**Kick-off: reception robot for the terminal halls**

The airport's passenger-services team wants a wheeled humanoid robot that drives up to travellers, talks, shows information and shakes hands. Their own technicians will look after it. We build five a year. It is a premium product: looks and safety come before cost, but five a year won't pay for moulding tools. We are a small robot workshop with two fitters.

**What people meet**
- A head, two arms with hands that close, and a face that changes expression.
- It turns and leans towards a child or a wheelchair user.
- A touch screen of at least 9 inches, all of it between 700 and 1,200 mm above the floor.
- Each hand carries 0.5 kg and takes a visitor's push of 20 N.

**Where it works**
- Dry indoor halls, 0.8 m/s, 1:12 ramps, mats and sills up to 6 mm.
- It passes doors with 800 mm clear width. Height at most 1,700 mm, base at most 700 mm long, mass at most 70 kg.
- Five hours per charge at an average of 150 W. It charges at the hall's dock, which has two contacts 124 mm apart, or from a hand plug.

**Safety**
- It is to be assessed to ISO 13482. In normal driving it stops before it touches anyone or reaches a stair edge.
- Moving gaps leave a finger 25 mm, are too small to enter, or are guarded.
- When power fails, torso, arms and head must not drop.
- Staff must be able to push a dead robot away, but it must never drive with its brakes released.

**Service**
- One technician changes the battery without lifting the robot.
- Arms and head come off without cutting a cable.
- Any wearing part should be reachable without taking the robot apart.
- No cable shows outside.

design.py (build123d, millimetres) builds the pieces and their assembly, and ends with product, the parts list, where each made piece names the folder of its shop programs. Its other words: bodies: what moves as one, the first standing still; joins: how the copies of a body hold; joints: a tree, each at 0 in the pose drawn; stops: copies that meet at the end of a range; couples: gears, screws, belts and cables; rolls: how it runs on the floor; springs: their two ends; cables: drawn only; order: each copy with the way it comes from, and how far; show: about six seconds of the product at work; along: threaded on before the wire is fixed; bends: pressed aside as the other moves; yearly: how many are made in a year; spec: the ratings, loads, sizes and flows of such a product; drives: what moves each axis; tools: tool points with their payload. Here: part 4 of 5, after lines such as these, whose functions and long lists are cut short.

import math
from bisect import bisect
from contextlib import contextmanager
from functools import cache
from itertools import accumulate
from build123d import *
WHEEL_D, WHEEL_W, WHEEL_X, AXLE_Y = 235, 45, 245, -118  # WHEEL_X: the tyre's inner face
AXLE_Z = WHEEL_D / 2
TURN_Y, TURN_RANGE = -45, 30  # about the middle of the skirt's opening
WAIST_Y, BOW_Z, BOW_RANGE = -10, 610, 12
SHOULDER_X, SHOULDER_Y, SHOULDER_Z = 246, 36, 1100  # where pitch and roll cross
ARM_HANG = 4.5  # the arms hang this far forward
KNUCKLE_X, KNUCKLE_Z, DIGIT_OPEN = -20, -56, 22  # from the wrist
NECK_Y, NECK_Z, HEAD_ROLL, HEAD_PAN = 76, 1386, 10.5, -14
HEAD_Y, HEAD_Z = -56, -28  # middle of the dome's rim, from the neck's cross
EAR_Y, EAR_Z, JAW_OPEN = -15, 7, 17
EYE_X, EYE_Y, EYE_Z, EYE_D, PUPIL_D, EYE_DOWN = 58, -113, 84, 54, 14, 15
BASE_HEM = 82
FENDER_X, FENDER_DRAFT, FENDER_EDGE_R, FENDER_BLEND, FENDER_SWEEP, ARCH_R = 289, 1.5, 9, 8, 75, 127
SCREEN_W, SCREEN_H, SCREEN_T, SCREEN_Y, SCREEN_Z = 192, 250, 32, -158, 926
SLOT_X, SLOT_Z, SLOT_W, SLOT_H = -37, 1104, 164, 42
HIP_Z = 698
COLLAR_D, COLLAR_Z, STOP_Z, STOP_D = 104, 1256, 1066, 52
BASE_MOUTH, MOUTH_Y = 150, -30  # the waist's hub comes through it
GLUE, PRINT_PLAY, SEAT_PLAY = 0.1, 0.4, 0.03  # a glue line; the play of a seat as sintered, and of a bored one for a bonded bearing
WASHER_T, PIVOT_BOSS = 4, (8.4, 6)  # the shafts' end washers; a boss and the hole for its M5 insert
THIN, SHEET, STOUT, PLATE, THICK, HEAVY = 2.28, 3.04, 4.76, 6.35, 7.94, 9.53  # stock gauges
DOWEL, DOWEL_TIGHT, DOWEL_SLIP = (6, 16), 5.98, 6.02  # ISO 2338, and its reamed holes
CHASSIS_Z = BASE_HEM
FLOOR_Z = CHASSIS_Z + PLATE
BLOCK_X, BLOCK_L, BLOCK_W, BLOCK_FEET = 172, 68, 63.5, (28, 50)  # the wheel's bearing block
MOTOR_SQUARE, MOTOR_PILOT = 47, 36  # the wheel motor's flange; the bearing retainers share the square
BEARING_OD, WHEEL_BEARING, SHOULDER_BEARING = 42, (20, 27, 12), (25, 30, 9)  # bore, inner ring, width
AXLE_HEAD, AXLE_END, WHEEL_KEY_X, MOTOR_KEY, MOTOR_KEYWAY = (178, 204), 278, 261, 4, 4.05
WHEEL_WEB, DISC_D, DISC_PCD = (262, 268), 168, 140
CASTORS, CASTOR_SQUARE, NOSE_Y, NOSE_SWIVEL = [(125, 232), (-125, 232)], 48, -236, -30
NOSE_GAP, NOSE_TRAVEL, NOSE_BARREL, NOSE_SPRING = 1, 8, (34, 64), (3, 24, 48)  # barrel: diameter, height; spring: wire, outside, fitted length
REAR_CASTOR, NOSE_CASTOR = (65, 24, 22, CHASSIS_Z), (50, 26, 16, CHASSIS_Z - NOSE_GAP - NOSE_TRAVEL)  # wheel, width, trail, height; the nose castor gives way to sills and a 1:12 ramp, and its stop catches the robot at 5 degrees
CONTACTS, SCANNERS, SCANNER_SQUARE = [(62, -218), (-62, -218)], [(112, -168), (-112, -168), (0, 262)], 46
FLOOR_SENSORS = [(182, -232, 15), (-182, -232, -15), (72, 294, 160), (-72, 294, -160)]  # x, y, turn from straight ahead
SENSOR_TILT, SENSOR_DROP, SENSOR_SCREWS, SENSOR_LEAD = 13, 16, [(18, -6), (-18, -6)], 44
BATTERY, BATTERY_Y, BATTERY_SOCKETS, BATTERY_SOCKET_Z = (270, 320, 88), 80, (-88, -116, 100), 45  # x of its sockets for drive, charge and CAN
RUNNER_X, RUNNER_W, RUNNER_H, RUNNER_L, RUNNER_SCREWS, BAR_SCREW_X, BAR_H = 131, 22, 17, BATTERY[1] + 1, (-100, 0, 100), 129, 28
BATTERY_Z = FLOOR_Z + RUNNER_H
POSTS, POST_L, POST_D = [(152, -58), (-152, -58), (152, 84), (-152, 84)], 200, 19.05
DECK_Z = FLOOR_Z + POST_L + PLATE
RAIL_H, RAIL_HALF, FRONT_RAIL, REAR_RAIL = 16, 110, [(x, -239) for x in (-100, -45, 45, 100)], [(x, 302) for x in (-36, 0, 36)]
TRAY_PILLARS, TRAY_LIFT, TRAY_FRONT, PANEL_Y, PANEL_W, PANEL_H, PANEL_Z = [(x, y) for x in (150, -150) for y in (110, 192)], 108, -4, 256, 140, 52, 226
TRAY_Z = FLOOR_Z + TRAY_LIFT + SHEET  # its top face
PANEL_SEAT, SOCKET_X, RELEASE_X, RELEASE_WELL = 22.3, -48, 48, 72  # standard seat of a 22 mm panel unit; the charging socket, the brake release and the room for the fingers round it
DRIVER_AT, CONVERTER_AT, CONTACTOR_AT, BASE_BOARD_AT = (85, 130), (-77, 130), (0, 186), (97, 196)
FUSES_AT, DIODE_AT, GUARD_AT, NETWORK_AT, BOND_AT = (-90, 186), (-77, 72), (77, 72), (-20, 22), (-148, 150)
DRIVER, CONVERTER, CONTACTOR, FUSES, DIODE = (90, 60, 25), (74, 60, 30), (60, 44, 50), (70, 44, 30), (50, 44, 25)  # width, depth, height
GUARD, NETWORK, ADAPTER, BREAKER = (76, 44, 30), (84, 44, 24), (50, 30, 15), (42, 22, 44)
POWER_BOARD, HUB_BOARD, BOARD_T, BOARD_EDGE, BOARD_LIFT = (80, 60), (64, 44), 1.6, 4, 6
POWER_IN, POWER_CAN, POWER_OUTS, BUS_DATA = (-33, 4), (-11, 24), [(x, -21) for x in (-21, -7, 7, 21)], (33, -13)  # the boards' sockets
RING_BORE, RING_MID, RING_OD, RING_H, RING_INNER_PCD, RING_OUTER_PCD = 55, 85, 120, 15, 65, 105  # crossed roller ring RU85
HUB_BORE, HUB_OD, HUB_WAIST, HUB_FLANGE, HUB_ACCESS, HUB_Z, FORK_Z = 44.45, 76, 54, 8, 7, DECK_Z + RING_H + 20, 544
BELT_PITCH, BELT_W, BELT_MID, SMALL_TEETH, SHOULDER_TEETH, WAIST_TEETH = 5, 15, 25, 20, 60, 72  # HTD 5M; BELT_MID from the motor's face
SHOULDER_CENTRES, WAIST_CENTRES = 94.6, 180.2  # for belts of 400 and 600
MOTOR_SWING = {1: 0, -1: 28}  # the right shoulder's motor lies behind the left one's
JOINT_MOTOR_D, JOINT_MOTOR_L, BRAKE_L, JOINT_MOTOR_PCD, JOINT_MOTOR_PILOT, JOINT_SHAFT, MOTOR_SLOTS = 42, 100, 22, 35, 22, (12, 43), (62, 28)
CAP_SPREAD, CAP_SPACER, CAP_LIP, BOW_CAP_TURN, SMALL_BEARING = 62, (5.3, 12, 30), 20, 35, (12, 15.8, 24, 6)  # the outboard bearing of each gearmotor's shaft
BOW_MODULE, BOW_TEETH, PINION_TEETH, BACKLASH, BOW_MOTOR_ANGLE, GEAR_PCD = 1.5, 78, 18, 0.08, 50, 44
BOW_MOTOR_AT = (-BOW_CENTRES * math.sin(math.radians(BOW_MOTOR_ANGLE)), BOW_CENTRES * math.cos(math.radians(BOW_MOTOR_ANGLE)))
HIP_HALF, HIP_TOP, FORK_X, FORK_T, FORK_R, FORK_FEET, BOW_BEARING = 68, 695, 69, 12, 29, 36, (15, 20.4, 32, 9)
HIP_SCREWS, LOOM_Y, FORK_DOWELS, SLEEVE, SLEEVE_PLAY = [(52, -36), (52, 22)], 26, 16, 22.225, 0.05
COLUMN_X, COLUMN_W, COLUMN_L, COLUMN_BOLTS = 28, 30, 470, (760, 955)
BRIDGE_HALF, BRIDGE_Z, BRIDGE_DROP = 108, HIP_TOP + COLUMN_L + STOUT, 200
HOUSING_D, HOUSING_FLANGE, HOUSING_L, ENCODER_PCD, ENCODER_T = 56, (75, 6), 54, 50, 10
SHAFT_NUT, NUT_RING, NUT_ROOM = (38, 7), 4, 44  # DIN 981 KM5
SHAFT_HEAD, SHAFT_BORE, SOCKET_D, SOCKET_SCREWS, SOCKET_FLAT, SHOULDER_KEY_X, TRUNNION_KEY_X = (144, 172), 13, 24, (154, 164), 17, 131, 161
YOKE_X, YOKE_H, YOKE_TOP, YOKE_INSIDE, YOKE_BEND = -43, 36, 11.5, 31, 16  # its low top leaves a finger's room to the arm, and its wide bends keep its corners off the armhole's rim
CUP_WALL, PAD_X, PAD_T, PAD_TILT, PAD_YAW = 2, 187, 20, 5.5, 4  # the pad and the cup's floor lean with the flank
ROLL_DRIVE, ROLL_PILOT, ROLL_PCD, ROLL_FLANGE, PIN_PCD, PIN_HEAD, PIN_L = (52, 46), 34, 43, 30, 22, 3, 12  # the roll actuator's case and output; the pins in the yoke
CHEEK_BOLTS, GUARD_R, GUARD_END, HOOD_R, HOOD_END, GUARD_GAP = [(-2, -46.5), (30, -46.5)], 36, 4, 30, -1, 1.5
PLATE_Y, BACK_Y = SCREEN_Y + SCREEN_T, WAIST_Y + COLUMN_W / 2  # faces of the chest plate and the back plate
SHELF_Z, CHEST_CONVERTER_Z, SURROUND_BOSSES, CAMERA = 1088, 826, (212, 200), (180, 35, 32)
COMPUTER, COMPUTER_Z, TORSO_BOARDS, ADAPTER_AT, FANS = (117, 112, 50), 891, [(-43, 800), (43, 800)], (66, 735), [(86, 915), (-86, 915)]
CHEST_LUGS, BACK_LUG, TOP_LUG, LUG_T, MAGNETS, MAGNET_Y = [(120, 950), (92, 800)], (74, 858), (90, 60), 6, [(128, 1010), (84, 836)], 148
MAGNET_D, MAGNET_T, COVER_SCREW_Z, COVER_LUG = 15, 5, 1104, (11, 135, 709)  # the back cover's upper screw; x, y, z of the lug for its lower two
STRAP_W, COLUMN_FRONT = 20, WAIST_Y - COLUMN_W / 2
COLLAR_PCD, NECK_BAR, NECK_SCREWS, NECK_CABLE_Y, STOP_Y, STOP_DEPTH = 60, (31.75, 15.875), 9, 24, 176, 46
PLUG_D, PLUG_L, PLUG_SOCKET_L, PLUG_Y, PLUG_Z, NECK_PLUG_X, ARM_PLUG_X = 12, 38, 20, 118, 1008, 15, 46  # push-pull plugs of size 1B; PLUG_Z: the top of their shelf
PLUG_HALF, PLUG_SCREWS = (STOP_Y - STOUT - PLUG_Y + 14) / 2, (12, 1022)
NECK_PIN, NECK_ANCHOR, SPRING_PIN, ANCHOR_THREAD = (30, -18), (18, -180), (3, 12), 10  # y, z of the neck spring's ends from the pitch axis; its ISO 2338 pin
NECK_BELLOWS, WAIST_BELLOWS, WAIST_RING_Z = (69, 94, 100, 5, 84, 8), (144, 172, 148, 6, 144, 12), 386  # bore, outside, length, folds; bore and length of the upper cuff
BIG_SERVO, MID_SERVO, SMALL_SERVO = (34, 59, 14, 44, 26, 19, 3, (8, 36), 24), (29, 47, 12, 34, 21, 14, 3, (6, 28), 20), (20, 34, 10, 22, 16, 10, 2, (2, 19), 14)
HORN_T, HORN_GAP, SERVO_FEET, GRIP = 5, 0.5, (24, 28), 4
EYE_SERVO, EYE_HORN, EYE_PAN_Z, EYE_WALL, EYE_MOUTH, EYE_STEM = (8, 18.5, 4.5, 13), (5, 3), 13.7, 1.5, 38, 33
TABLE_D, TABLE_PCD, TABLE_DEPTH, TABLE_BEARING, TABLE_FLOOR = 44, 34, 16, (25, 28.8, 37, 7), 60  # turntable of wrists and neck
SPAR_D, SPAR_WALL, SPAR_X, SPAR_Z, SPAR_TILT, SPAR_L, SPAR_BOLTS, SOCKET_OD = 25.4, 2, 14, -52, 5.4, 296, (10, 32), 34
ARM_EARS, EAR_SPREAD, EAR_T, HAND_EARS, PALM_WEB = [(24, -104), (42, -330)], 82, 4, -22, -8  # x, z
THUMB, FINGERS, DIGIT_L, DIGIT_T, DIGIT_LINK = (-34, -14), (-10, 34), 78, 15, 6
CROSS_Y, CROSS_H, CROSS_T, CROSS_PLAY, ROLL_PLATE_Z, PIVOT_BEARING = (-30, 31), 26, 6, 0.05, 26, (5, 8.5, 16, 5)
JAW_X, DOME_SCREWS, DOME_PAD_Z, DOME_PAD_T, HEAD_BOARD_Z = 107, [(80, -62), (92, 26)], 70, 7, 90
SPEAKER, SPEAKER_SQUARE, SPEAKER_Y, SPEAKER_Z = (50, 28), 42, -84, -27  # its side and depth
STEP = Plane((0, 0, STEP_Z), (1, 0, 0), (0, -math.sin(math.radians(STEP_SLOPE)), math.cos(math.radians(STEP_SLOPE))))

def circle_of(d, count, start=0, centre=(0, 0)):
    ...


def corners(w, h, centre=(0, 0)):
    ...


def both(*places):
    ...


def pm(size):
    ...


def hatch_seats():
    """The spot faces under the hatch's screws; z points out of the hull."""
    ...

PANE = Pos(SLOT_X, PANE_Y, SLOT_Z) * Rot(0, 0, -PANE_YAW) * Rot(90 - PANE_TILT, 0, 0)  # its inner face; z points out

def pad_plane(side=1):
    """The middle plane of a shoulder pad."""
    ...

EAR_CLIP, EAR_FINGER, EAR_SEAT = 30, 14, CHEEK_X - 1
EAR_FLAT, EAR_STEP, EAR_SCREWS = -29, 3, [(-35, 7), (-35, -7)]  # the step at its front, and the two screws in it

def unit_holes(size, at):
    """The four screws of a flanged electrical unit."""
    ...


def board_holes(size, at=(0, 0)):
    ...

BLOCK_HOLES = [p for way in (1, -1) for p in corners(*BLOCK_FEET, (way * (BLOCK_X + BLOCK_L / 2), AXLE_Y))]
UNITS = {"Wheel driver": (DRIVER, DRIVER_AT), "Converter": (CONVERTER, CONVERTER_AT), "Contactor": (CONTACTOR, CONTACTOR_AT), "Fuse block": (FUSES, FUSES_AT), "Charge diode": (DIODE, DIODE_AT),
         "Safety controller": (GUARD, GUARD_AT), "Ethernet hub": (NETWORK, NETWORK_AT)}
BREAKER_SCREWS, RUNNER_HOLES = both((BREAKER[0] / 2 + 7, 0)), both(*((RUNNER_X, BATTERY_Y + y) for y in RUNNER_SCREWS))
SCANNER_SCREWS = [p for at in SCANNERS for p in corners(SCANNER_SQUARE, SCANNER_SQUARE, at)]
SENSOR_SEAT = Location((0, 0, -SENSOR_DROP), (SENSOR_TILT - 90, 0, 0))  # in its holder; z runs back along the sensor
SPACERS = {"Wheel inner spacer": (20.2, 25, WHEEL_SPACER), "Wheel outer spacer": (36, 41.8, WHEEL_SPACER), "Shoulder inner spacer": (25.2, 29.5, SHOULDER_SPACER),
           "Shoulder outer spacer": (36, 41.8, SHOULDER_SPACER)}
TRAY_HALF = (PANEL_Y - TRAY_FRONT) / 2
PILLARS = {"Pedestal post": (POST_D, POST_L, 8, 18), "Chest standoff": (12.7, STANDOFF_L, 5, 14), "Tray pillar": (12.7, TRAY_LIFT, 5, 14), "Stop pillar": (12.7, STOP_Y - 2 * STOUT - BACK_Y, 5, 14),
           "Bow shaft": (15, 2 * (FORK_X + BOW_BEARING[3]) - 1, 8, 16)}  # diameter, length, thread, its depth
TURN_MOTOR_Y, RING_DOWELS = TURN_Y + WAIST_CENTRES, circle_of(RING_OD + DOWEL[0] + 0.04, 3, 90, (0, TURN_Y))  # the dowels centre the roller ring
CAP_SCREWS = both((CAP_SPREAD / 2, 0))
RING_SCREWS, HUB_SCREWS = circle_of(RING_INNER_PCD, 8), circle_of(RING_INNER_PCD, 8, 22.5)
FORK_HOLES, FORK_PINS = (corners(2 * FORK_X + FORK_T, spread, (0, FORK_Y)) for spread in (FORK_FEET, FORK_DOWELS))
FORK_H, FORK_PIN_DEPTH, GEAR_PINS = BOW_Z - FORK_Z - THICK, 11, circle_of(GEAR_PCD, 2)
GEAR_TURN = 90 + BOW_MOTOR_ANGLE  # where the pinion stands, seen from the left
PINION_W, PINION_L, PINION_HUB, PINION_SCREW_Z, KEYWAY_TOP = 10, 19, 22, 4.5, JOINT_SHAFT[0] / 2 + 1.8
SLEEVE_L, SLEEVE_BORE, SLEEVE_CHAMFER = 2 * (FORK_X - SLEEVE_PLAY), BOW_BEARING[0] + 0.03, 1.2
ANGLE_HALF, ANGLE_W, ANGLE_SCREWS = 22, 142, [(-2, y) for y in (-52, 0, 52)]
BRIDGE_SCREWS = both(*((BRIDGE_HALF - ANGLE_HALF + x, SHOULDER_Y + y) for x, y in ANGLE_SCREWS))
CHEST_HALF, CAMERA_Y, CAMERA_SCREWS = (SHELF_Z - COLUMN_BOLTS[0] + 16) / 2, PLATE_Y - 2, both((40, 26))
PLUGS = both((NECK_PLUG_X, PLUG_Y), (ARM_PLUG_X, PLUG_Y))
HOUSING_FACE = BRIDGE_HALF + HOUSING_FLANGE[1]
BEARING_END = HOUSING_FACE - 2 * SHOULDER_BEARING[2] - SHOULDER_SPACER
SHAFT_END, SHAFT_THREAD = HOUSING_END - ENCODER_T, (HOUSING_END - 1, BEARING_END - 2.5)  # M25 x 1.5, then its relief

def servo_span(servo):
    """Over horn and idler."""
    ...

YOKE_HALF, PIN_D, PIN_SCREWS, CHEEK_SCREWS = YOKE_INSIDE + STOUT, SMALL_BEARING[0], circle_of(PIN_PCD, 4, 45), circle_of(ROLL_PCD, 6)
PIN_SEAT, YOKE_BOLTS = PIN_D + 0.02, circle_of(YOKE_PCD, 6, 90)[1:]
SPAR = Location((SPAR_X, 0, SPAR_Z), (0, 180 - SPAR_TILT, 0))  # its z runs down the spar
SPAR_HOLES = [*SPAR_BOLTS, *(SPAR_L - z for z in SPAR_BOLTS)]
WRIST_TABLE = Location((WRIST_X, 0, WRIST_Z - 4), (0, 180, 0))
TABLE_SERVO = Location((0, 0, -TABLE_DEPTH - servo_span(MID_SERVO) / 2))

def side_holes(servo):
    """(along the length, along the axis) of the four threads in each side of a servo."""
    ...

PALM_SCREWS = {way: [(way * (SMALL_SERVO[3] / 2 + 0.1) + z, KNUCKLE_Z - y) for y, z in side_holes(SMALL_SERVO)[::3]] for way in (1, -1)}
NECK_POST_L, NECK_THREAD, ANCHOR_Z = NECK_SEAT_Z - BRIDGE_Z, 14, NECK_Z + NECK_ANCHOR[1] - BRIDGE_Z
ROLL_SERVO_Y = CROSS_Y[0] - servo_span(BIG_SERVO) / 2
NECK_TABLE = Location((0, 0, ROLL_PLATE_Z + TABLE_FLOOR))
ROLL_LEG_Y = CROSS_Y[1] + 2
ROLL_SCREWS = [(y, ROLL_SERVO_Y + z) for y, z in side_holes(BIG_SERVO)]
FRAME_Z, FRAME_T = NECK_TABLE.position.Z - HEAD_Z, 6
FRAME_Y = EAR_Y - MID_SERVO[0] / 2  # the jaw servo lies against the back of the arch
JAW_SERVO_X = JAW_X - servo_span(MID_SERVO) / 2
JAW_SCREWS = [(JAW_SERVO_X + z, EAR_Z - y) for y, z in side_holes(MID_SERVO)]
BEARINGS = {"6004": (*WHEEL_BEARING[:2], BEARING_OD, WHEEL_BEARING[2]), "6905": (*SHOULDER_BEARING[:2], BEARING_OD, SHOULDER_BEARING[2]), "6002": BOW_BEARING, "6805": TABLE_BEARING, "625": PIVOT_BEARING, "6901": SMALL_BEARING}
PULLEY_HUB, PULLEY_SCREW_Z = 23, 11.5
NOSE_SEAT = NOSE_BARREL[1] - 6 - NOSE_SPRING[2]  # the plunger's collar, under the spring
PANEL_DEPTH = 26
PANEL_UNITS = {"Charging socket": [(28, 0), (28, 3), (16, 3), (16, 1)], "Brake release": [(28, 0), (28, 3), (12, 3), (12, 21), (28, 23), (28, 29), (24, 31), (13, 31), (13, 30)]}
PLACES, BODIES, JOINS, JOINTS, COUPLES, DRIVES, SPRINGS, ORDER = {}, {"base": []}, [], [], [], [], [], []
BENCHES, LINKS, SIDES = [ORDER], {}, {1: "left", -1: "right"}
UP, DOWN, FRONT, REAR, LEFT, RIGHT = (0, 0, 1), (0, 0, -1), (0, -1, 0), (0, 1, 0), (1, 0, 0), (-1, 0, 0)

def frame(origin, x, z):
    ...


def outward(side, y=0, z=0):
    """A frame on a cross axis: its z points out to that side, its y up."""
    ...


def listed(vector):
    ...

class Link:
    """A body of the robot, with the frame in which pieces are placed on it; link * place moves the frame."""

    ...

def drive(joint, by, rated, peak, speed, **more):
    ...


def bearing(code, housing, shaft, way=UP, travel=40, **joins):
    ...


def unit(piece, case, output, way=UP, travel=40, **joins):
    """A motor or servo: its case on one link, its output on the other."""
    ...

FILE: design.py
def bearing_pair(code, name, housing, shaft, face):
    """Two bearings and their spacers, pushed in behind a face."""
    width, gap = BEARINGS[code][3], SPACERS[f"{name} inner spacer"][2]
    bearing(code, housing * Pos(0, 0, face - 2 * width - gap), shaft, travel=45)
    (housing * Pos(0, 0, face - width - gap)).put(f"{name} outer spacer")
    (housing.on(shaft) * Pos(0, 0, face - width - gap)).put(f"{name} inner spacer")
    bearing(code, housing * Pos(0, 0, face - width), shaft, travel=15)
    (housing * Pos(0, 0, face)).put("Bearing retainer", travel=10)


def bearing_cap(name, link, rotor):
    """The frame lies on the face that the spacers stand on."""
    cap = link * Pos(0, 0, CAP_SPACER[2])
    link.fasten("Cap spacer", "+z", 0, CAP_SCREWS, travel=40)
    with link.bench(f"{name} cap", UP, 12):
        seat = cap.put("Bearing cap")
        bearing("6901", cap, rotor, DOWN, 8, glue=seat)
    cap.fasten("Countersunk screw M5x45", "+z", HEAVY, CAP_SCREWS)


def belt_drive(joint, piece, link, belt_seat, belt, wheel):
    """A gearmotor on its slotted plate, its pulley, the belt and the outboard bearing; the frame lies on the motor's face."""
    rotor = link.hinge(f"{joint} rotor", f"{joint} rotor")
    with link.bench(f"{joint} motor", UP, JOINT_MOTOR_L + BRAKE_L + 5):
        link.put("Motor plate")
        motor = unit(piece, link, rotor, DOWN, 48)
        link.screws("M4x12", "+z", PLATE, circle_of(JOINT_MOTOR_PCD, 4, 45))
        pulley = rotor.put("Motor pulley")
        rotor.fasten("Set screw M4x5", "+y", JOINT_SHAFT[0] / 2 + 5, [(0, PULLEY_SCREW_Z)], travel=10)
    link.screws("M4x12", "+z", PLATE, corners(*MOTOR_SLOTS))
    COUPLES.append({"follows": f"{joint} rotor", "drive": joint, "between": [pulley, wheel], "belt": (belt_seat * Pos(0, 0, BELT_MID)).put(belt, "wound")})
    (rotor * Pos(0, 0, BELT_MID + BELT_W / 2 + 1.5)).put("Pulley ring", travel=12)
    bearing_cap(joint, link * Pos(0, 0, PLATE), rotor)
    LINKS[joint] = link
    return motor


def board(piece, link, size):
    link.fasten("Board spacer", "+z", 0, board_holes(size), travel=8)
    (link * Pos(0, 0, BOARD_LIFT)).put(piece, travel=10)
    link.screws("M3x12", "+z", BOARD_LIFT + BOARD_T, board_holes(size))
    LINKS[piece] = link * Pos(0, 0, BOARD_LIFT + BOARD_T)


def turntable(joint, body, link, seat, limits, turn=0):
    """A servo under a hub that runs in a ball bearing; gives the link on the hub's face."""
    table = link.hinge(joint, body, limits) * Rot(0, 0, turn)
    drive(joint, unit("Mid servo", link * TABLE_SERVO, table * TABLE_SERVO, FRONT, 55), 0.8, 4.1, 120)
    (link * TABLE_SERVO).screws("M3x8", "+x", MID_SERVO[0] / 2 + GRIP, side_holes(MID_SERVO))
    ring = bearing("6805", link * Pos(0, 0, -5 - TABLE_BEARING[3]), table, travel=12, glue=seat)
    table.put("Turntable hub", travel=16, press=ring)
    table.screws("M3x8", "+z", GRIP - TABLE_DEPTH, circle_of(MID_SERVO[5], 4, 45), travel=22)
    return table


def fit_wheel(side, base):
    name, axis = f"{SIDES[side]} wheel", base * outward(side, AXLE_Y, AXLE_Z)
    wheel, face = axis.hinge(name, name, sense=side), Pos(0, 0, BLOCK_X)
    with base.bench(f"{name} drive"):
        (axis * face).put("Bearing block")
        bearing_pair("6004", "Wheel", axis, wheel, BLOCK_X + BLOCK_L)
        axis.screws("M4x10", "+z", BLOCK_X + BLOCK_L + THIN, corners(MOTOR_SQUARE, MOTOR_SQUARE))
        wheel.put("Wheel axle", DOWN, 110)
        drive(name, unit("Wheel gearmotor", axis * face, wheel * face * Rot(0, 0, 90), DOWN), 6, 15, 390, brake=True)
        axis.screws("M4x14", "-z", BLOCK_X - 6, corners(MOTOR_SQUARE, MOTOR_SQUARE))
        (wheel * Pos(0, WHEEL_BEARING[0] / 2, WHEEL_KEY_X)).put("Wheel key", REAR, 8)
        wheel.put("Wheel")
        wheel.fasten("Wheel washer", "+z", AXLE_END + 1, travel=5)
        wheel.fasten("Button screw M8x16", "+z", AXLE_END + 1 + WASHER_T)
        wheel.put("Wheel disc", travel=25)
        wheel.fasten("Tapping screw 2.9x16", "-z", WHEEL_WEB[0], circle_of(DISC_PCD, 3, 30))


def fit_castor(name, piece, size, link, swivel=0):
    stem, inside = link, []
    if size is NOSE_CASTOR:
        stem = link.hinge(f"{name} travel", f"{name} plunger", [0, NOSE_TRAVEL], kind="slide")
        inside = [stem.add(f"{piece} plunger"), (link * Pos(0, 0, NOSE_SEAT)).add(f"{piece} spring")]
        stem *= Pos(0, 0, -NOSE_TRAVEL)
    fork = stem.hinge(f"{name} swivel", f"{name} fork") * Rot(0, 0, swivel)
    axle = fork * Pos(0, size[2], size[0] / 2 - size[3])
    wheel = axle.on((axle * outward(1)).hinge(name, f"{name} wheel"))
    link.put(f"{piece} plate", DOWN, NOSE_BARREL[1] + 6 if inside else 10, [*inside, fork.add(f"{piece} fork"), wheel.add(f"{piece} wheel")])
    for x, y in corners(CASTOR_SQUARE, CASTOR_SQUARE):
        link.screws("M6x10", "-z", -3, [(x, y)], travel=[(0, 0, -12), (x, 0, 0), (0, 0, -70)] if inside else None)


def fit_floor_sensor(k, link):
    seat = link * SENSOR_SEAT
    with link.bench(f"floor sensor {k}", DOWN, 10):
        link.put("Sensor holder")
        seat.put("Floor sensor", DOWN, 34)
        seat.fasten("Thin nut M12", "+z", GRIP, travel=28)
    link.screws("M4x8", "-z", -3, SENSOR_SCREWS)


def fit_battery_bar(base, way):
    bar = base * frame((0, BATTERY_Y + way * RUNNER_L / 2, FLOOR_Z + RUNNER_H / 2), (-way, 0, 0), (0, way, 0))
    bar.put("Battery bar", [(0, 0, 3), (0, 20, 0), (0, 0, 110)] if way > 0 else UP, 10)
    bar.screws("M5x12", "+z", PLATE, both((BAR_SCREW_X, 0)))


def fit_electrics(base):
    tray, panel = base * Pos(0, 0, TRAY_Z), base * frame((0, PANEL_Y - SHEET, PANEL_Z), LEFT, FRONT)
    with base.bench("electrics"):
        (tray * Pos(0, TRAY_FRONT + TRAY_HALF, -SHEET) * Rot(0, 0, 90)).put("Electrics tray")
        panel.put("Main breaker", travel=16)
        panel.screws("M3x6", "+z", 3, BREAKER_SCREWS)
        for piece, x in zip(PANEL_UNITS, (SOCKET_X, RELEASE_X)):
            (base * frame((x, PANEL_Y, PANEL_Z), RIGHT, REAR)).put(piece, travel=PANEL_DEPTH + 2)
        panel.fasten("Panel nut", "+z", 0, [(SOCKET_X, 0), (RELEASE_X, 0)], travel=PANEL_DEPTH)
        for piece, (size, at) in UNITS.items():
            (tray * Pos(*at)).put(piece, travel=60)
            tray.screws("M3x6", "+z", 3, unit_holes(size, at))
        board("Power board", tray * Pos(*BASE_BOARD_AT), POWER_BOARD)
        tray.screws("M4x6", "+z", 0, [BOND_AT])
    tray.screws("M5x12", "+z", 0, TRAY_PILLARS)


def fit_chassis(base):
    under, floor = base * Pos(0, 0, CHASSIS_Z), base * Pos(0, 0, FLOOR_Z)
    under.put("Chassis plate")
    for side, name in SIDES.items():
        runner = floor * Pos(side * RUNNER_X, BATTERY_Y) * Rot(0, 0, 90 - 90 * side)
        with runner.bench(f"{name} runner"):
            rail = runner.put("Battery runner")
            for axis, level in zip(("-y", "+y"), pm(RUNNER_L)):
                runner.fasten("Insert M5x7", axis, level, [(BAR_SCREW_X - RUNNER_X, RUNNER_H / 2)], press=rail)
    under.fasten("Tapping screw 4.2x19", "-z", 0, RUNNER_HOLES)
    fit_battery_bar(base, -1)
    for side in SIDES:
        fit_wheel(side, base)
    under.screws("M6x16", "-z", 0, BLOCK_HOLES)
    for side, at in zip(SIDES.values(), CASTORS):
        fit_castor(f"{side} castor", "Castor", REAR_CASTOR, under * Pos(*at))
    fit_castor("nose castor", "Nose castor", NOSE_CASTOR, under * Pos(0, NOSE_Y), NOSE_SWIVEL)
    for at in CONTACTS:
        (under * Pos(*at)).put("Charging contact", DOWN, 32)
    floor.fasten("Nut M8", "+z", 0, CONTACTS, travel=26)
    for k, (*at, turn) in enumerate(FLOOR_SENSORS, 1):
        fit_floor_sensor(k, under * Pos(*at) * Rot(0, 0, turn))
    under.fasten("Laser scanner", "+z", 0, SCANNERS, travel=[(0, 0, -10)])
    under.screws("M3x10", "-z", -6, SCANNER_SCREWS)
    floor.fasten("Tray pillar", "+z", 0, TRAY_PILLARS, travel=20)
    under.screws("M5x16", "-z", 0, TRAY_PILLARS)
    fit_electrics(base)
    floor.fasten("Pedestal post", "+z", 0, POSTS, travel=20)
    under.screws("M8x20", "-z", 0, POSTS)


def fit_battery(base):
    """Last, and with the robot on its wheels: it slides in through the hatch, and its leads plug in at its rear face."""
    (base * Pos(0, BATTERY_Y, BATTERY_Z)).put("Battery", REAR, BATTERY[1] + 110)
    fit_battery_bar(base, 1)
    base.put("Hatch", REAR, 200)
    for seat in hatch_seats():
        (base * seat.location).fasten("Tapping screw 2.9x9.5", "+z", 0)


def fit_deck(base):
    axis = base * Pos(0, TURN_Y, DECK_Z)
    waist = axis.hinge("waist turn", "waist", [-TURN_RANGE, TURN_RANGE])
    hub = waist * Pos(0, 0, HUB_Z - DECK_Z)
    with base.bench("deck"):
        deck = (base * Pos(0, 0, DECK_Z - PLATE)).put("Deck plate")
        base.fasten("Dowel 6x16", "+z", DECK_Z - PLATE, RING_DOWELS, press=deck)
        unit("Roller ring", axis, waist)
        axis.screws("M5x16", "+z", RING_H - 5.4, circle_of(RING_OUTER_PCD, 8, 22.5), travel=24)
        wheel = waist.put("Waist pulley")
        hub.put("Waist hub")
        for x, y in RING_SCREWS:
            hub.screws("M5x40", "+z", HUB_FLANGE, [(x, y)], travel=[(0, 0, 42), (x, y, 0)])
    base.screws("M8x20", "+z", DECK_Z, POSTS)
    drive("waist turn", belt_drive("waist turn", "Joint gearmotor", base * Pos(0, TURN_MOTOR_Y, DECK_Z) * Rot(0, 0, 180), axis * Rot(0, 0, 180), "Waist belt", wheel), 15, 30, 40)
    return Link("waist")


def fit_base_covers(base):
    with base.bench("base covers", UP, FORK_Z):
        shell = base.put("Base shell")
        base.put("Front rail", [(0, 12, 0), (0, 0, -30)], glue=shell)
        base.put("Rear rail", [(0, -12, 0), (0, 0, -30)], glue=shell)
        base.put("Hatch frame", [(0, -60, -30), (0, 0, -280)], glue=shell)
        ring = (base * Pos(0, MOUTH_Y)).put("Waist ring", glue=shell)
        (base * STEP.location * Pos(0, 0, GLUE)).put("Skirt", UP, 70, glue=shell)
    base.fasten("Tapping screw 4.2x19", "-z", CHASSIS_Z, FRONT_RAIL + REAR_RAIL)
    base.put("Front hem strip", DOWN, 12, glue=shell)
    base.put("Rear hem strip", DOWN, 12, glue=shell)
    for side in SIDES:
        fender = FENDER_X - (AXLE_Z - BASE_HEM) * math.tan(math.radians(FENDER_DRAFT))
        (base * outward(side, AXLE_Y, AXLE_Z) * Pos(0, 0, fender) * Rot(-FENDER_DRAFT, 0, 0)).put("Arch strip", travel=15, glue=shell)
    (base * Pos(0, MOUTH_Y, WAIST_RING_Z)).put("Waist bellows", UP, 170, glue=ring)


def fit_hip(waist):
    axis, plate = {side: waist * outward(side, WAIST_Y, BOW_Z) for side in SIDES}, waist * Pos(0, TURN_Y, FORK_Z)
    torso = waist.on(axis[1].hinge("waist bow", "torso", [0, BOW_RANGE]))
    with waist.bench("fork"):
        foot, cheeks = plate.put("Fork base"), {}
        plate.fasten("Dowel 6x16", "+z", THICK + FORK_PIN_DEPTH - 1 - DOWEL[1], FORK_PINS, press=foot)
        for side in SIDES:
            cheeks[side] = (axis[side] * Pos(0, 0, FORK_X)).put("Fork cheek", REAR, 14)
            bearing("6002", axis[side] * Pos(0, 0, FORK_X), torso, DOWN, 12, press=cheeks[side])
        plate.screws("M6x20", "-z", 0, FORK_HOLES)
        axis[1].fasten("Dowel 6x16", "+z", FORK_X + FORK_T + THICK - DOWEL[1], GEAR_PINS, press=cheeks[1])
        gear = (axis[1] * Pos(0, 0, FORK_X + FORK_T) * Rot(0, 0, GEAR_TURN)).put("Bow gear", travel=10)
        axis[1].screws("M5x16", "+z", FORK_X + FORK_T + THICK, circle_of(GEAR_PCD, 4, 45))
    plate.screws("M5x16", "+z", THICK, HUB_SCREWS)
    face = axis[1].on(torso) * Pos(*BOW_MOTOR_AT, HIP_HALF - STOUT)
    rotor = face.hinge("waist bow rotor", "waist bow rotor") * Rot(0, 0, GEAR_TURN + 180 / PINION_TEETH)
    with torso.bench("spine", UP, 70):
        bracket = (torso * Pos(0, WAIST_Y, HIP_TOP) * Rot(180, 0, 0)).put("Hip bracket")
        (axis[1].on(torso) * Pos(0, 0, -SLEEVE_L / 2)).put("Bow sleeve", UP, SLEEVE_L + 5, glue=bracket)
        for x in (COLUMN_X, -COLUMN_X):
            (torso * Pos(x, WAIST_Y, HIP_TOP)).put("Column", travel=10)
        torso.screws("M8x20", "-z", HIP_TOP - STOUT, both((COLUMN_X, WAIST_Y)))
        drive("waist bow", unit("Braked gearmotor", face * Rot(0, 0, -90), rotor, DOWN, 180), 40, 60, 30, brake=True)
        face.screws("M4x12", "+z", STOUT, circle_of(JOINT_MOTOR_PCD, 4, 45))
    (axis[1].on(torso) * Pos(0, 0, -PILLARS["Bow shaft"][1] / 2)).put("Bow shaft", UP, 175)
    for side in SIDES:
        axis[side].on(torso).fasten("Bow washer", "+z", FORK_X + BOW_BEARING[3], travel=14)
        axis[side].on(torso).fasten("Button screw M8x16", "+z", FORK_X + BOW_BEARING[3] + WASHER_T)
    rotor *= Pos(0, 0, FORK_X + FORK_T + THICK + 1 - PINION_L - HIP_HALF + STOUT)
    pinion = rotor.put("Bow pinion")
    rotor.fasten("Set screw M4x5", "+y", JOINT_SHAFT[0] / 2 + 5, [(0, PINION_SCREW_Z)], travel=10)
    COUPLES.append({"follows": "waist bow rotor", "drive": "waist bow", "ratio": BOW_TEETH / PINION_TEETH, "between": [pinion, gear]})
    bearing_cap("waist bow", face * Pos(0, 0, STOUT) * Rot(0, 0, BOW_CAP_TURN), rotor)
    shells = [torso.put(f"{name.title()} hip shell", [(side * 36, 0, 0), (0, 0, 35), (side * 170, 0, 0)]) for side, name in SIDES.items()]
    torso.screws("M4x8", "+z", HIP_Z - 0.3, both(*HIP_SCREWS))
    torso.put("Hip piping", REAR, 12, glue=shells[0])
    torso.put("Hip hem piping", [(0, 0, -8), (0, 230, 0)], glue=shells)
    return torso


def fit_shoulder(side, torso):
    name, axis = f"{SIDES[side]} shoulder pitch", torso * outward(side, SHOULDER_Y, SHOULDER_Z)
    shaft = axis.hinge(name, f"{SIDES[side]} shoulder", [-20 - ARM_HANG, 120 - ARM_HANG], -side) * Rot(0, 0, -side * (90 + ARM_HANG))
    axis.put("Shoulder housing", travel=50)
    bearing_pair("6905", "Shoulder", axis, shaft, HOUSING_FACE)
    axis.screws("M4x14", "+z", HOUSING_FACE + THIN, corners(MOTOR_SQUARE, MOTOR_SQUARE))
    with shaft.bench(f"{name} shaft", UP, 70):
        spindle = shaft.put("Shoulder shaft")
        (shaft * Pos(0, SHOULDER_BEARING[0] / 2, SHOULDER_KEY_X)).put("Shoulder key", REAR, 8)
        wheel = shaft.put("Shoulder pulley", DOWN, 95)
    (shaft * Pos(0, 0, BEARING_END - NUT_RING)).put("Nut ring", DOWN, 24)
    (shaft * Pos(0, 0, BEARING_END - NUT_RING - SHAFT_NUT[1])).put("Shaft nut", DOWN, 20)
    (shaft * Pos(0, 0, SHAFT_END)).put("Encoder magnet", DOWN, 10, glue=spindle)
    (axis * Pos(0, 0, SHAFT_END)).put("Shoulder encoder", DOWN, 12)
    axis.screws("M2.5x14", "-z", SHAFT_END, circle_of(ENCODER_PCD, 2))
    face = axis * Pos(0, 0, BRIDGE_HALF) * Rot(0, 0, side * MOTOR_SWING[side])
    drive(name, belt_drive(name, "Braked gearmotor", face * Pos(0, -SHOULDER_CENTRES), face, "Shoulder belt", wheel), 12, 25, 60, brake=True)
    return shaft

def fit_bridge(torso):
    """The shoulders' drives and the collar; gives the shoulder shafts."""
    foot = torso * Pos(0, NECK_Y, BRIDGE_Z)
    with torso.bench("bridge", UP, 110):
        plate = (torso * Pos(0, 0, BRIDGE_Z - STOUT)).put("Bridge plate")
        foot.fasten("Neck bush", "-z", -STOUT, [(0, NECK_CABLE_Y)], travel=7, press=plate)
        for side, name in SIDES.items():
            (torso * frame((side * (BRIDGE_HALF - ANGLE_HALF), SHOULDER_Y, BRIDGE_Z - STOUT), (side, 0, 0), DOWN)).put(f"{name.title()} shoulder angle", travel=10)
        torso.screws("M4x10", "+z", BRIDGE_Z, BRIDGE_SCREWS)
        with foot.bench("collar"):
            collar = foot.put("Collar")
            foot.fasten("Insert M4x6", "-z", 0, circle_of(COLLAR_PCD, 4, 45), press=collar)
        foot.screws("M4x10", "-z", -STOUT, circle_of(COLLAR_PCD, 4, 45))
        shafts = {side: fit_shoulder(side, torso) for side in SIDES}
    torso.screws("M8x20", "+z", BRIDGE_Z, both((COLUMN_X, WAIST_Y)))
    (torso * Pos(0, NECK_Y, COLLAR_Z)).put("Neck bellows", travel=10, glue=collar)
    return shafts


def fit_stop(torso):
    """The stop button and the limbs' sockets stand on the frame, and stay there when the back cover is off."""
    seat, feet = torso * frame((0, STOP_Y, STOP_Z), RIGHT, REAR), both((COLUMN_X, 0))
    front, rear = COLUMN_FRONT - STOUT - STOP_Y, BACK_Y - STOP_Y
    (seat * Pos(0, 0, rear)).put("Column strap", travel=10)
    seat.fasten("Stop pillar", "+z", rear + STOUT, feet, travel=20)
    (seat * Pos(0, 0, front)).put("Column strap", DOWN, 10)
    seat.screws("M5x50", "-z", front, feet)
    with seat.bench("stop button"):
        (seat * Pos(0, 0, -STOUT)).put("Stop plate")
        (torso * Pos(0, STOP_Y - STOUT - PLUG_HALF, PLUG_Z - THIN) * Rot(0, 0, 90)).put("Plug bracket", RIGHT, 10)
        torso.screws("M4x8", "-y", STOP_Y - STOUT - THIN, both(PLUG_SCREWS))
        for at in PLUGS:
            shelf = torso * Pos(*at, PLUG_Z)
            shelf.put("Limb socket", UP, 22, [shelf.add("Limb plug")])
        torso.fasten("Thin nut M12", "-z", PLUG_Z - THIN, PLUGS, travel=22)
        seat.put("Stop button", travel=20)
        seat.put("Stop contacts", DOWN, 15)
    seat.fasten("Countersunk screw M5x16", "+z", 0, feet)


def fit_eye(side, eye):
    name, spline = f"{SIDES[side]} eye", EYE_SERVO[3] / 2 + EYE_HORN[1] + 1.6
    tilt, pan = eye * frame((0, 0, 0), UP, LEFT), Pos(0, 0, EYE_PAN_Z)
    carrier = (eye * Rot(EYE_DOWN, 0, 0)).on(tilt.hinge(f"{name} tilt", f"{name} carrier", [-25 - EYE_DOWN, 25 - EYE_DOWN]))
    ball = carrier.hinge(f"{name} pan", name, [-25, 25])
    with eye.bench(name, FRONT, 50):
        stem = eye.put("Eye stem")
        drive(f"{name} tilt", unit("Eye servo", tilt, tilt.on(carrier), REAR, 8, glue=stem), 0.03, 0.07, 200)
        bracket = carrier.put("Eye bracket", LEFT, 12)
        carrier.screws("M2x5", "+x", spline)
        drive(f"{name} pan", unit("Eye servo", carrier * pan, ball * pan, UP, 14, glue=bracket), 0.03, 0.07, 200)
        globe = ball.put("Eyeball", [(0, 0, 8), (0, -45, 0)])
        ball.screws("M2x5", "+z", EYE_PAN_Z + spline)
        ball.put("Pupil", FRONT, 6, glue=globe)
    eye.fasten("Tapping screw 2.9x9.5", "+y", EYE_STEM + GRIP)
    LINKS[name] = carrier


def fit_neck_spring(cross, ring):
    """Behind the post, inside the bellows: it carries the head's weight, so that the head stays up without power."""
    post, way = Link("torso", cross.place), Vector(0, *NECK_PIN) - Vector(0, *NECK_ANCHOR)
    post.fasten("Spring anchor", "+y", NECK_BAR[1] / 2, [(0, NECK_ANCHOR[1])], travel=ANCHOR_THREAD)
    spring = (post * frame((0, *NECK_ANCHOR), LEFT, way)).put("Neck spring", [(0, 0, -1.5), (0, 5, 0), (0, 0, -30), (0, 60, 0)])
    cross.fasten("Dowel 3x12", "+x", -SPRING_PIN[1] / 2, [NECK_PIN], glue=ring)
    SPRINGS.append({"copy": spring, "from": [post.body, post.point(0, *NECK_ANCHOR)], "to": [cross.body, cross.point(0, *NECK_PIN)]})


def fit_head(cross):
    tilt = (cross * Rot(0, HEAD_ROLL, 0)).on((cross * frame((0, 0, 0), UP, REAR)).hinge("neck roll", "neck top", [-20 - HEAD_ROLL, 20 - HEAD_ROLL]))
    servo, horn = frame((0, ROLL_SERVO_Y, 0), UP, REAR), circle_of(BIG_SERVO[5], 4, 45)
    with cross.bench("gimbal"):
        ring = cross.put("Neck cross")
        cross.fasten("Insert M5x7", "+y", ROLL_LEG_Y, press=ring)
        drive("neck roll", unit("Big servo", tilt * servo, cross * servo, DOWN), 2.1, 7, 90)
        cross.screws("M3x8", "+y", CROSS_Y[0] + GRIP, horn)
        with tilt.bench("roll frame"):
            seat = tilt.put("Roll frame")
            bearing("625", tilt * frame((0, ROLL_LEG_Y, 0), UP, REAR), cross, UP, 12, glue=seat)
        tilt.screws("M3x8", "+z", BIG_SERVO[0] / 2 + GRIP, ROLL_SCREWS, travel=20)
        cross.screws("M5x12", "+y", ROLL_LEG_Y + PIVOT_BEARING[3], travel=18)
    for way in (1, -1):
        cross.screws("M3x8", "+x" if way > 0 else "-x", way * (servo_span(BIG_SERVO) / 2 + GRIP), horn)
    fit_neck_spring(cross, ring)
    table = turntable("neck pan", "head", tilt * NECK_TABLE, seat, [-60 - HEAD_PAN, 60 - HEAD_PAN], HEAD_PAN)
    head = table * Pos(0, HEAD_Y, -FRAME_Z)
    pivots = head * Pos(0, EAR_Y, EAR_Z)
    jaw = (pivots * Rot(JAW_OPEN, 0, 0)).on((pivots * outward(1)).hinge("jaw", "jaw", [-JAW_OPEN, 20 - JAW_OPEN]))
    servo, front = frame((JAW_SERVO_X, 0, 0), FRONT, LEFT), FRAME_Y - GRIP
    with head.bench("head frame"):
        arch = head.put("Head frame")
        drive("jaw", unit("Mid servo", pivots * servo, jaw * servo, RIGHT), 0.8, 4.1, 150)
        head.screws("M3x8", "-y", front, JAW_SCREWS)
        pivots.fasten("Insert M5x7", "-x", -JAW_X, press=arch)
        hub = head * frame((0, front - BOARD_LIFT, HEAD_BOARD_Z), LEFT, FRONT)
        hub.put("Servo hub", travel=10)
        hub.fasten("Tapping screw 2.9x9.5", "+z", BOARD_T, board_holes(HUB_BOARD))
    table.screws("M3x10", "+z", FRAME_T, circle_of(TABLE_PCD, 4))
    with head.bench("dome", UP, 130):
        dome = head.put("Dome")
        for side in SIDES:
            fit_eye(side, head * Pos(side * EYE_X, EYE_Y, EYE_Z))
    with head.bench("mouth", [(0, 0, -8), (0, -100, 0)]):
        baffle, liner = head * frame((0, SPEAKER_Y, SPEAKER_Z), RIGHT, REAR), head.put("Mouth liner")
        baffle.put("Loudspeaker", travel=20)
        baffle.fasten("Tapping screw 2.9x9.5", "+z", 3, corners(SPEAKER_SQUARE, SPEAKER_SQUARE))
    JOINS.append([liner, dome, "glue"])
    head.fasten("Tapping screw 2.9x16", "-z", DOME_PAD_Z - DOME_PAD_T, both(*DOME_SCREWS), travel=140)
    shell = jaw.put("Jaw", [tuple(Vector(leg).rotate(Axis.X, -JAW_OPEN)) for leg in ((0, 0, -64), (0, -190, 0))])
    jaw.screws("M3x8", "+x", JAW_X + GRIP, circle_of(MID_SERVO[5], 4, 45), travel=42)
    bearing("625", jaw * outward(-1) * Pos(0, 0, JAW_X), head, UP, 36, glue=shell)
    pivots.screws("M5x12", "-x", -JAW_X - PIVOT_BEARING[3], travel=42)
    for side in SIDES:
        ear = jaw * outward(side) * Pos(0, 0, EAR_SEAT) * Rot(0, 0, 90 - 90 * side)
        ear.put("Ear", travel=10, snap=shell)
        ear.fasten("Tapping screw 2.9x9.5", "+z", EAR_STEP, EAR_SCREWS)
    LINKS.update({"tilt": tilt, "head": head, "Servo hub": hub * Pos(0, 0, BOARD_T)})


def fit_neck(torso):
    foot, axis = torso * Pos(0, NECK_Y, BRIDGE_Z), torso * outward(1, NECK_Y, NECK_Z)
    cross = axis.hinge("neck pitch", "neck cross", [-20, 20])
    with foot.bench("head and neck", UP, 200):
        foot.put("Neck post")
        (foot * Pos(0, 0, NECK_POST_L)).put("Neck seat")
        foot.fasten("Countersunk screw M5x16", "+z", NECK_POST_L + STOUT, both((NECK_SCREWS, 0)))
        drive("neck pitch", unit("Big servo", axis, cross, REAR), 2.1, 7, 90)
        foot.screws("M3x10", "-z", NECK_POST_L, corners(*SERVO_FEET[::-1]))
        fit_head((torso * Pos(0, NECK_Y, NECK_Z)).on(cross))
    foot.screws("M5x16", "-z", -STOUT, both((NECK_SCREWS, 0)))


def fit_chest(torso):
    plate, back = torso * frame((0, PLATE_Y, 0), RIGHT, REAR), torso * frame((0, BACK_Y, 0), RIGHT, REAR)
    bolts, screen = both(*((COLUMN_X, z) for z in COLUMN_BOLTS)), plate * Pos(0, SCREEN_Z, -SCREEN_T)
    for z in COLUMN_BOLTS:
        (back * Pos(0, z, -COLUMN_W - STOUT)).put("Column strap", DOWN, 10)
    with torso.bench("chest", (0, -1, 1), 260):
        (torso * frame((0, PLATE_Y, SHELF_Z - CHEST_HALF), UP, REAR)).put("Chest plate")
        plate.fasten("Chest standoff", "+z", SHEET, bolts, travel=10)
        plate.screws("M5x16", "-z", 0, bolts)
        (plate * Pos(0, CHEST_CONVERTER_Z, SHEET)).put("Converter")
        plate.screws("M3x6", "+z", SHEET + 3, unit_holes(CONVERTER, (0, CHEST_CONVERTER_Z)))
        screen.put("Touch screen", DOWN, 12, [screen.add("Display glass")])
        plate.screws("M4x8", "+z", SHEET, corners(75, 75, (0, SCREEN_Z)))
        camera = torso * Pos(SLOT_X, CAMERA_Y, SHELF_Z)
        camera.put("Depth camera", travel=10)
        camera.screws("M4x8", "-z", -SHEET, CAMERA_SCREWS)
        with torso.bench("shield", FRONT):
            shield = torso.put("Chest shield")
            torso.put("Screen surround", REAR, 60, glue=shield)
            bezel = torso.put("Camera window", FRONT, 40, glue=shield)
            (torso * PANE).put("Camera pane", [tuple(Plane(PANE).to_local_coords(PANE.position + Vector(0, -30, 0)))], glue=bezel)
            torso.put("Shield piping", REAR, 170, glue=shield)
        plate.fasten("Tapping screw 2.9x13", "+z", SHEET, corners(*SURROUND_BOSSES, (0, SCREEN_Z)))
    with torso.bench("computer plate", REAR, 140):
        back.put("Back plate")
        (back * Pos(0, COMPUTER_Z, SHEET)).put("Computer")
        back.screws("M4x8", "-z", 0, corners(100, 100, (0, COMPUTER_Z)))
        for at in FANS:
            (back * Pos(*at, SHEET)).put("Fan")
            back.screws("M3x14", "+z", SHEET + 10, corners(32, 32, at))
        for piece, at in zip(("Torso board", "Bus board"), TORSO_BOARDS):
            board(piece, back * Pos(*at, SHEET), POWER_BOARD)
        (back * Pos(*ADAPTER_AT, SHEET)).put("Bus adapter")
        back.screws("M3x6", "+z", SHEET + 3, unit_holes(ADAPTER, ADAPTER_AT))
    back.screws("M5x50", "+z", SHEET, bolts)
    fit_neck(torso)
    shells = []
    for side, name in SIDES.items():
        with torso.bench(f"{name} side", (side, 0, 0), 230):
            shells.append(torso.put(f"{name.title()} side shell"))
            cup = torso.put(f"{name.title()} shoulder cup", (side, 0, 0), glue=shells[-1])
            floor = pad_plane(side).offset(-PAD_T / 2)
            (torso * floor.location).put("Shoulder pad", floor.to_local_coords(floor.origin + (side, 0, 0)), glue=cup)
            torso.fasten("Cover magnet", "+y", MAGNET_Y - MAGNET_T, [(side * x, z) for x, z in MAGNETS], travel=8, glue=shells[-1])
    plate.screws("M3x10", "+z", SHEET + LUG_T, both(*CHEST_LUGS))
    back.screws("M3x10", "+z", SHEET + LUG_T, both(BACK_LUG))
    torso.screws("M4x10", "+z", BRIDGE_Z + LUG_T, both(TOP_LUG))
    torso.put("Rucksack piping", DOWN, 10, glue=shells[0])
    torso.put("Yoke piping", REAR, 12, glue=shield)


def fit_limb_covers(side, link, limb, ears, way):
    """The shells are handed, and stand in the unturned frame."""
    name, skin = f"{SIDES[side].title()} {limb}", link * Rot(0, 0, 90 - 90 * side)
    shell = skin.put(f"{name} outer shell", (side, 0, 0), 70)
    skin.put(f"{name} piping", "wound", glue=shell)
    skin.put(f"{name} inner shell", (side * way[0], 0, way[2]), 150)
    for x, z in ears:
        link.fasten("Tapping screw 2.9x16", "-x", x - EAR_T / 2 - GRIP, both((EAR_SPREAD / 2, z)), travel=45)


def fit_hand(side, table):
    hand = table * Rot(0, 180, 0) * Pos(0, 0, 4)
    hand.put("Palm", DOWN, 10)
    hand.screws("M3x8", "-z", -4 - GRIP, circle_of(TABLE_PCD, 4))
    for piece, way in (("Thumb", -side), ("Fingers", side)):
        name, knuckle = f"{SIDES[side]} {piece.lower()}", hand * Pos(KNUCKLE_X, 0, KNUCKLE_Z)
        servo = frame((0, way * (SMALL_SERVO[3] / 2 + 0.1), 0), (way, 0, 0), (0, way, 0))
        digit = (knuckle * Rot(0, DIGIT_OPEN, 0)).on((knuckle * servo).hinge(name, name, [-DIGIT_OPEN, 60 - DIGIT_OPEN], way))
        drive(name, unit("Small servo", knuckle * servo, digit * servo, (-way, 0, 0)), 0.18, 0.9, 120)
        hand.screws("M2x8", "+x", PALM_WEB + EAR_T / 2, PALM_SCREWS[way])
        (digit * Rot(0, 0, 90 - 90 * side)).put(piece, (0, way * side, 0), 50)
        (digit * servo).screws("M2x10", "+z", servo_span(SMALL_SERVO) / 2 + DIGIT_LINK, circle_of(SMALL_SERVO[5], 4, 45))
    fit_limb_covers(side, hand, "hand", [(PALM_WEB, HAND_EARS)], tuple(Vector(DOWN).rotate(Axis.Y, DIGIT_OPEN)))
    LINKS[f"{SIDES[side]} hand"] = hand


def fit_roll_joint(name, shaft, root, arm):
    """The actuator's case is the arm's head, between two cheeks; its output and the bearing opposite sit on the yoke's two pins."""
    case, output, half = arm * Rot(90, 0, 0), root * Rot(90, 0, 0), ROLL_DRIVE[1] / 2
    yoke, stub = root * frame((YOKE_X, 0, 0), REAR, LEFT), shaft * Rot(0, 0, 180)
    drive(f"{name} shoulder roll", unit("Roll actuator", case, output), 8, 12, 60)
    (case * Pos(0, 0, half)).put("Drive cheek", travel=12)
    case.fasten("Countersunk screw M3x12", "+z", half + PLATE, CHEEK_SCREWS)
    with case.bench(f"{name} bearing cheek", DOWN, 10):
        cheek = (case * Pos(0, 0, -half - PLATE)).put("Bearing cheek")
        bearing("6901", case * Pos(0, 0, -half - PLATE), root, DOWN, 8, glue=cheek)
    case.fasten("Countersunk screw M3x12", "-z", -half - PLATE, CHEEK_SCREWS)
    arm.put("Spar socket", DOWN, 22)
    case.screws("M5x70", "+z", half + PLATE, CHEEK_BOLTS)
    case.fasten("Lock nut M5", "-z", -half - PLATE, CHEEK_BOLTS, travel=14)
    with root.bench(f"{name} yoke", RIGHT, 70):
        spigot = stub.put("Trunnion")
        (stub * Pos(0, SOCKET_D / 2, TRUNNION_KEY_X)).put("Trunnion key", REAR, 8, glue=spigot)
        fork = yoke.put("Yoke", travel=10)
        yoke.fasten("Cable bush", "+z", STOUT, travel=7, press=fork)
        yoke.screws("M4x12", "+z", STOUT, YOKE_BOLTS)
        root.put("Yoke guard", DOWN, 10, glue=fork)
        root.put("Yoke hood", UP, 10, glue=fork)
    for turn, size in ((0, "M4x14"), (180, "M4x8")):
        pin = output * Rot(0, turn, 0) * Pos(0, 0, YOKE_HALF)
        pin.put("Roll pin", travel=PIN_L + 2)
        pin.fasten(f"Button screw {size}", "+z", PIN_HEAD, PIN_SCREWS)


def fit_arm(side, shaft):
    """The right arm's frame is the left one's, turned half round."""
    name = SIDES[side]
    root = Link(shaft.body, Pos(side * SHOULDER_X, SHOULDER_Y, SHOULDER_Z) * Rot(-ARM_HANG, 0, 0) * Rot(0, 0, 90 - 90 * side))
    arm = root.on((root * Rot(90, 0, 0)).hinge(f"{name} shoulder roll", f"{name} arm", [0, 45]))
    with shaft.bench(f"{name} arm", UP, 70):
        fit_roll_joint(name, shaft, root, arm)
        (arm * SPAR).put("Spar", UP, 65)
        holder = arm.put("Wrist holder", (SPAR * Pos(UP)).position - SPAR.position, 45)
        (arm * SPAR).screws("M4x40", "+x", SOCKET_OD / 2, [(0, z) for z in SPAR_HOLES])
        (arm * SPAR).fasten("Lock nut M4", "-x", -SOCKET_OD / 2, [(0, z) for z in SPAR_HOLES], travel=8)
        fit_hand(side, turntable(f"{name} wrist", f"{name} hand", arm * WRIST_TABLE, holder, [-60, 60]))
        fit_limb_covers(side, arm, "arm", ARM_EARS, RIGHT)
    shaft.screws("M5x10", "+y", SOCKET_FLAT, [(0, z) for z in SOCKET_SCREWS], travel=[(0, 30, 0), (0, 110, -30)])
    LINKS.update({f"{name} shoulder": root, f"{name} arm": arm})


def fit_back_cover(torso):
    held, lugs = [f"Cover magnet-{k + 1}" for k in range(2 * len(MAGNETS))], both(COVER_LUG[:2])
    with torso.bench("back cover", REAR, 220):
        cover = torso.put("Back cover")
        magnets = torso.fasten("Cover magnet", "-y", MAGNET_Y + MAGNET_T, [(side * x, z) for side in SIDES for x, z in MAGNETS], travel=8, glue=cover)
        torso.fasten("Insert M4x6", "-z", COVER_LUG[2], lugs, press=cover)
        torso.put("Back piping", FRONT, 170, glue=cover)
        torso.put("Spine piping", (0, 1, 0.5), 10, glue=cover)
    JOINS.extend([*pair, "magnet"] for pair in zip(magnets, held))
    torso.screws("M4x8", "+y", STOP_Y + GRIP, [(0, COVER_SCREW_Z)], travel=20)
    torso.screws("M4x16", "-z", HIP_Z + 0.3, lugs)


base = Link("base")
fit_chassis(base)
waist = fit_deck(base)
fit_base_covers(base)
torso = fit_hip(waist)
shafts = fit_bridge(torso)
fit_stop(torso)
fit_chest(torso)
for side in SIDES:
    fit_arm(side, shafts[side])
fit_back_cover(torso)
fit_battery(base)


# ---------------------------------------------------------------- cables
# Red and black pairs are single wires: 6 mm2 at 6 across, 2.5 mm2 at 4. The others are sheathed in thin-wall PUR, with all the cores of their plug; their power cores
# are 2.5 mm2 at 8 across (20 A), 1 mm2 at 6 and 7 (10 A), 0.75 mm2 at 5 and 0.5 mm2 at 4 and 4.5 (7.5 A), and 0.35 mm2 at 3.5 (5 A).
CABLES = []


def cable(d, *route, finish="black rubber"):
    """route names a link, then the corners that lie on it, and so on; each corner is rounded to four diameters, or to what its legs leave."""
    stops = []
    for item in route:
        if isinstance(item, Link):
            link = item
        else:
            stops.append((link.body, Vector(link.point(*item))))
    legs = [b - a for (_, a), (_, b) in zip(stops, stops[1:])]
    backs = [0, *(4 * d * math.tan(math.radians(a.get_angle(b)) / 2) for a, b in zip(legs, legs[1:])), 0]
    room = [min(1, (leg.length - 1) / (a + b + 0.01)) for leg, a, b in zip(legs, backs, backs[1:])]
    through = [(*stops[0], legs[0])]
    for (body, at), a, b, back, share in zip(stops[1:], legs, legs[1:], backs[1:], map(min, room, room[1:])):
        through += [(body, at - a.normalized() * back * share, a), (body, at + b.normalized() * back * share, b)] if back > 0.5 else [(body, at, b)]
    through.append((*stops[-1], legs[-1]))
    CABLES.append({"d": d, "finish": finish, "through": [[body, [round(v, 1) for v in at], listed(way.normalized())] for body, at, way in through]})


def out_of(name, at, rise):
    """Straight out of a board's socket."""
    return LINKS[name], (*at, 0), (*at, rise)


def into(name, at, rise):
    return LINKS[name], (*at, rise), (*at, 0)


def lid(unit, x, y, *heights):
    """Over a terminal of a unit on the tray; a height of 0 is the terminal itself."""
    size, at = UNITS[unit]
    return [(at[0] + x, at[1] + y, z or TRAY_Z + size[2]) for z in heights]


def limb_socket(x, y=0):
    """Up into a socket on the plug bracket."""
    return torso, (x, PLUG_Y + y, PLUG_Z - 60), (x, PLUG_Y + y, PLUG_Z - PLUG_SOCKET_L)


def limb_plug(x, y=0):
    return torso, (x, PLUG_Y + y, PLUG_Z + PLUG_L)


def up_the_waist(x, y, slot_x, slot_y):
    """Under the deck, up the hub's bore, behind the bow shaft and through the hip bracket."""
    return (base, (x, TURN_Y + y, UNDER_DECK), waist, (x, TURN_Y + y, FORK_Z + 26), torso, (slot_x, LOOM_Y + slot_y + 6, BOW_Z), (slot_x, LOOM_Y + slot_y, HIP_TOP + 34))


def off_battery(x, reach):
    """From a socket in its rear face, up past the tray's edge."""
    y, z = BATTERY_Y + BATTERY[1] / 2 + 8, BATTERY_Z + BATTERY_SOCKET_Z
    return (x, y, z), (x, y + reach, z), (x, y + reach, TRAY_Z + 12)


UNDER_DECK, LANE_X, LANE_Y, LANE_Z = DECK_Z - PLATE - 11, 172, 260, FLOOR_Z + 11  # the rear sensors' leads lie under the battery's way out
PLUS, MINUS = (POWER_IN[0], POWER_IN[1] + 3.6), (POWER_IN[0], POWER_IN[1] - 3.6)


def wire_supply():
    drive_x, charge_x, can_x = BATTERY_SOCKETS
    pole, behind = (PANEL_Y - 14, PANEL_Z + BREAKER[1] / 2), PANEL_Y - PANEL_DEPTH
    cable(6, base, *off_battery(drive_x + 8, 26), (drive_x + 8, pole[0], 266), (-10, pole[0], 266), (-10, *pole), finish="red rubber")
    cable(6, base, (10, *pole), (10, pole[0], 274), *lid("Contactor", 5, 8, 274, 0), finish="red rubber")
    cable(6, base, *lid("Contactor", 12, -18, 0, 274), *into("Power board", PLUS, 67), finish="red rubber")
    cable(6, base, *off_battery(drive_x, 26), (drive_x, 212, 282), (-40, 190, 282), *into("Power board", MINUS, 75))
    cable(4, base, *lid("Contactor", -2, 8, 0, 268), *lid("Fuse block", 20, 18, 268, 0), finish="red rubber")
    cable(4, base, *off_battery(drive_x - 9, 20), (drive_x - 9, 236, 250), *lid("Fuse block", -7, 18, 250, 0))
    cable(2, base, *lid("Fuse block", -21, -18, 0, 240), (*BOND_AT, 240), (*BOND_AT, TRAY_Z + 4))
    cable(5, base, *lid("Fuse block", -4, -18, 0, 252), *lid("Converter", -17, -26, 252, 0))
    for (x, y), way, finish in zip(CONTACTS, (1, -1), ("black rubber", "red rubber")):
        lane = 2.5 * way
        cable(4, base, *off_battery(charge_x + lane, 18), (lane - 124, 225, 246), (lane - 124, 120, 246), *lid("Charge diode", lane - 9, 18, 246, 0), finish=finish)
        cable(4, base, (SOCKET_X + lane, behind, PANEL_Z), (SOCKET_X + lane, 205, PANEL_Z), (lane - 40, 150, 246), (lane - 44, 104, 246), *lid("Charge diode", lane + 9, 4 - lane, 246, 0), finish=finish)
        cable(4, base, (x, y, CHASSIS_Z + 18), (x, y, 205), (9 * way - 77, -100, 244), *lid("Charge diode", 9 * way, -18, 244, 0), finish=finish)
    cable(3, base, *off_battery(can_x, 18), (can_x, 240, 250), *into("Power board", POWER_CAN, 43))
    cable(8, *out_of("Power board", POWER_OUTS[0], 55), base, *lid("Wheel driver", -9, -26, 262, 0))
    for side in SIDES:
        cable(7, base, *lid("Wheel driver", 17 + 10 * side, -26, 0, 262), (side * (BLOCK_X - 136), AXLE_Y, 262), (side * (BLOCK_X - 136), AXLE_Y, AXLE_Z + 33))
        cable(4, base, (RELEASE_X + 4 * side, behind, PANEL_Z), (RELEASE_X + 4 * side, 205, PANEL_Z), (34 + 3 * side, 160, 236), (34 + 3 * side, 20, 236), (side * (BLOCK_X - 122), AXLE_Y, 236), (side * (BLOCK_X - 122), AXLE_Y, AXLE_Z + 33))
    cable(6, *out_of("Power board", POWER_OUTS[2], 64), base, (0, 70, 271), LINKS["waist turn"], (0, TURN_MOTOR_Y - 70, 9.5 - JOINT_MOTOR_L), (0, 12, 9.5 - JOINT_MOTOR_L))
    cable(8, *out_of("Power board", POWER_OUTS[1], UNDER_DECK - TRAY_Z - 8), *up_the_waist(8, 0, 12, 0), (76, 80, 732), *into("Torso board", POWER_IN, 64))
    cable(8, base, *lid("Converter", 12, -26, 0, UNDER_DECK), *up_the_waist(-8, 0, -10, 0), (4, 48, 770), (4, 48, COMPUTER_Z - COMPUTER[1] / 2))
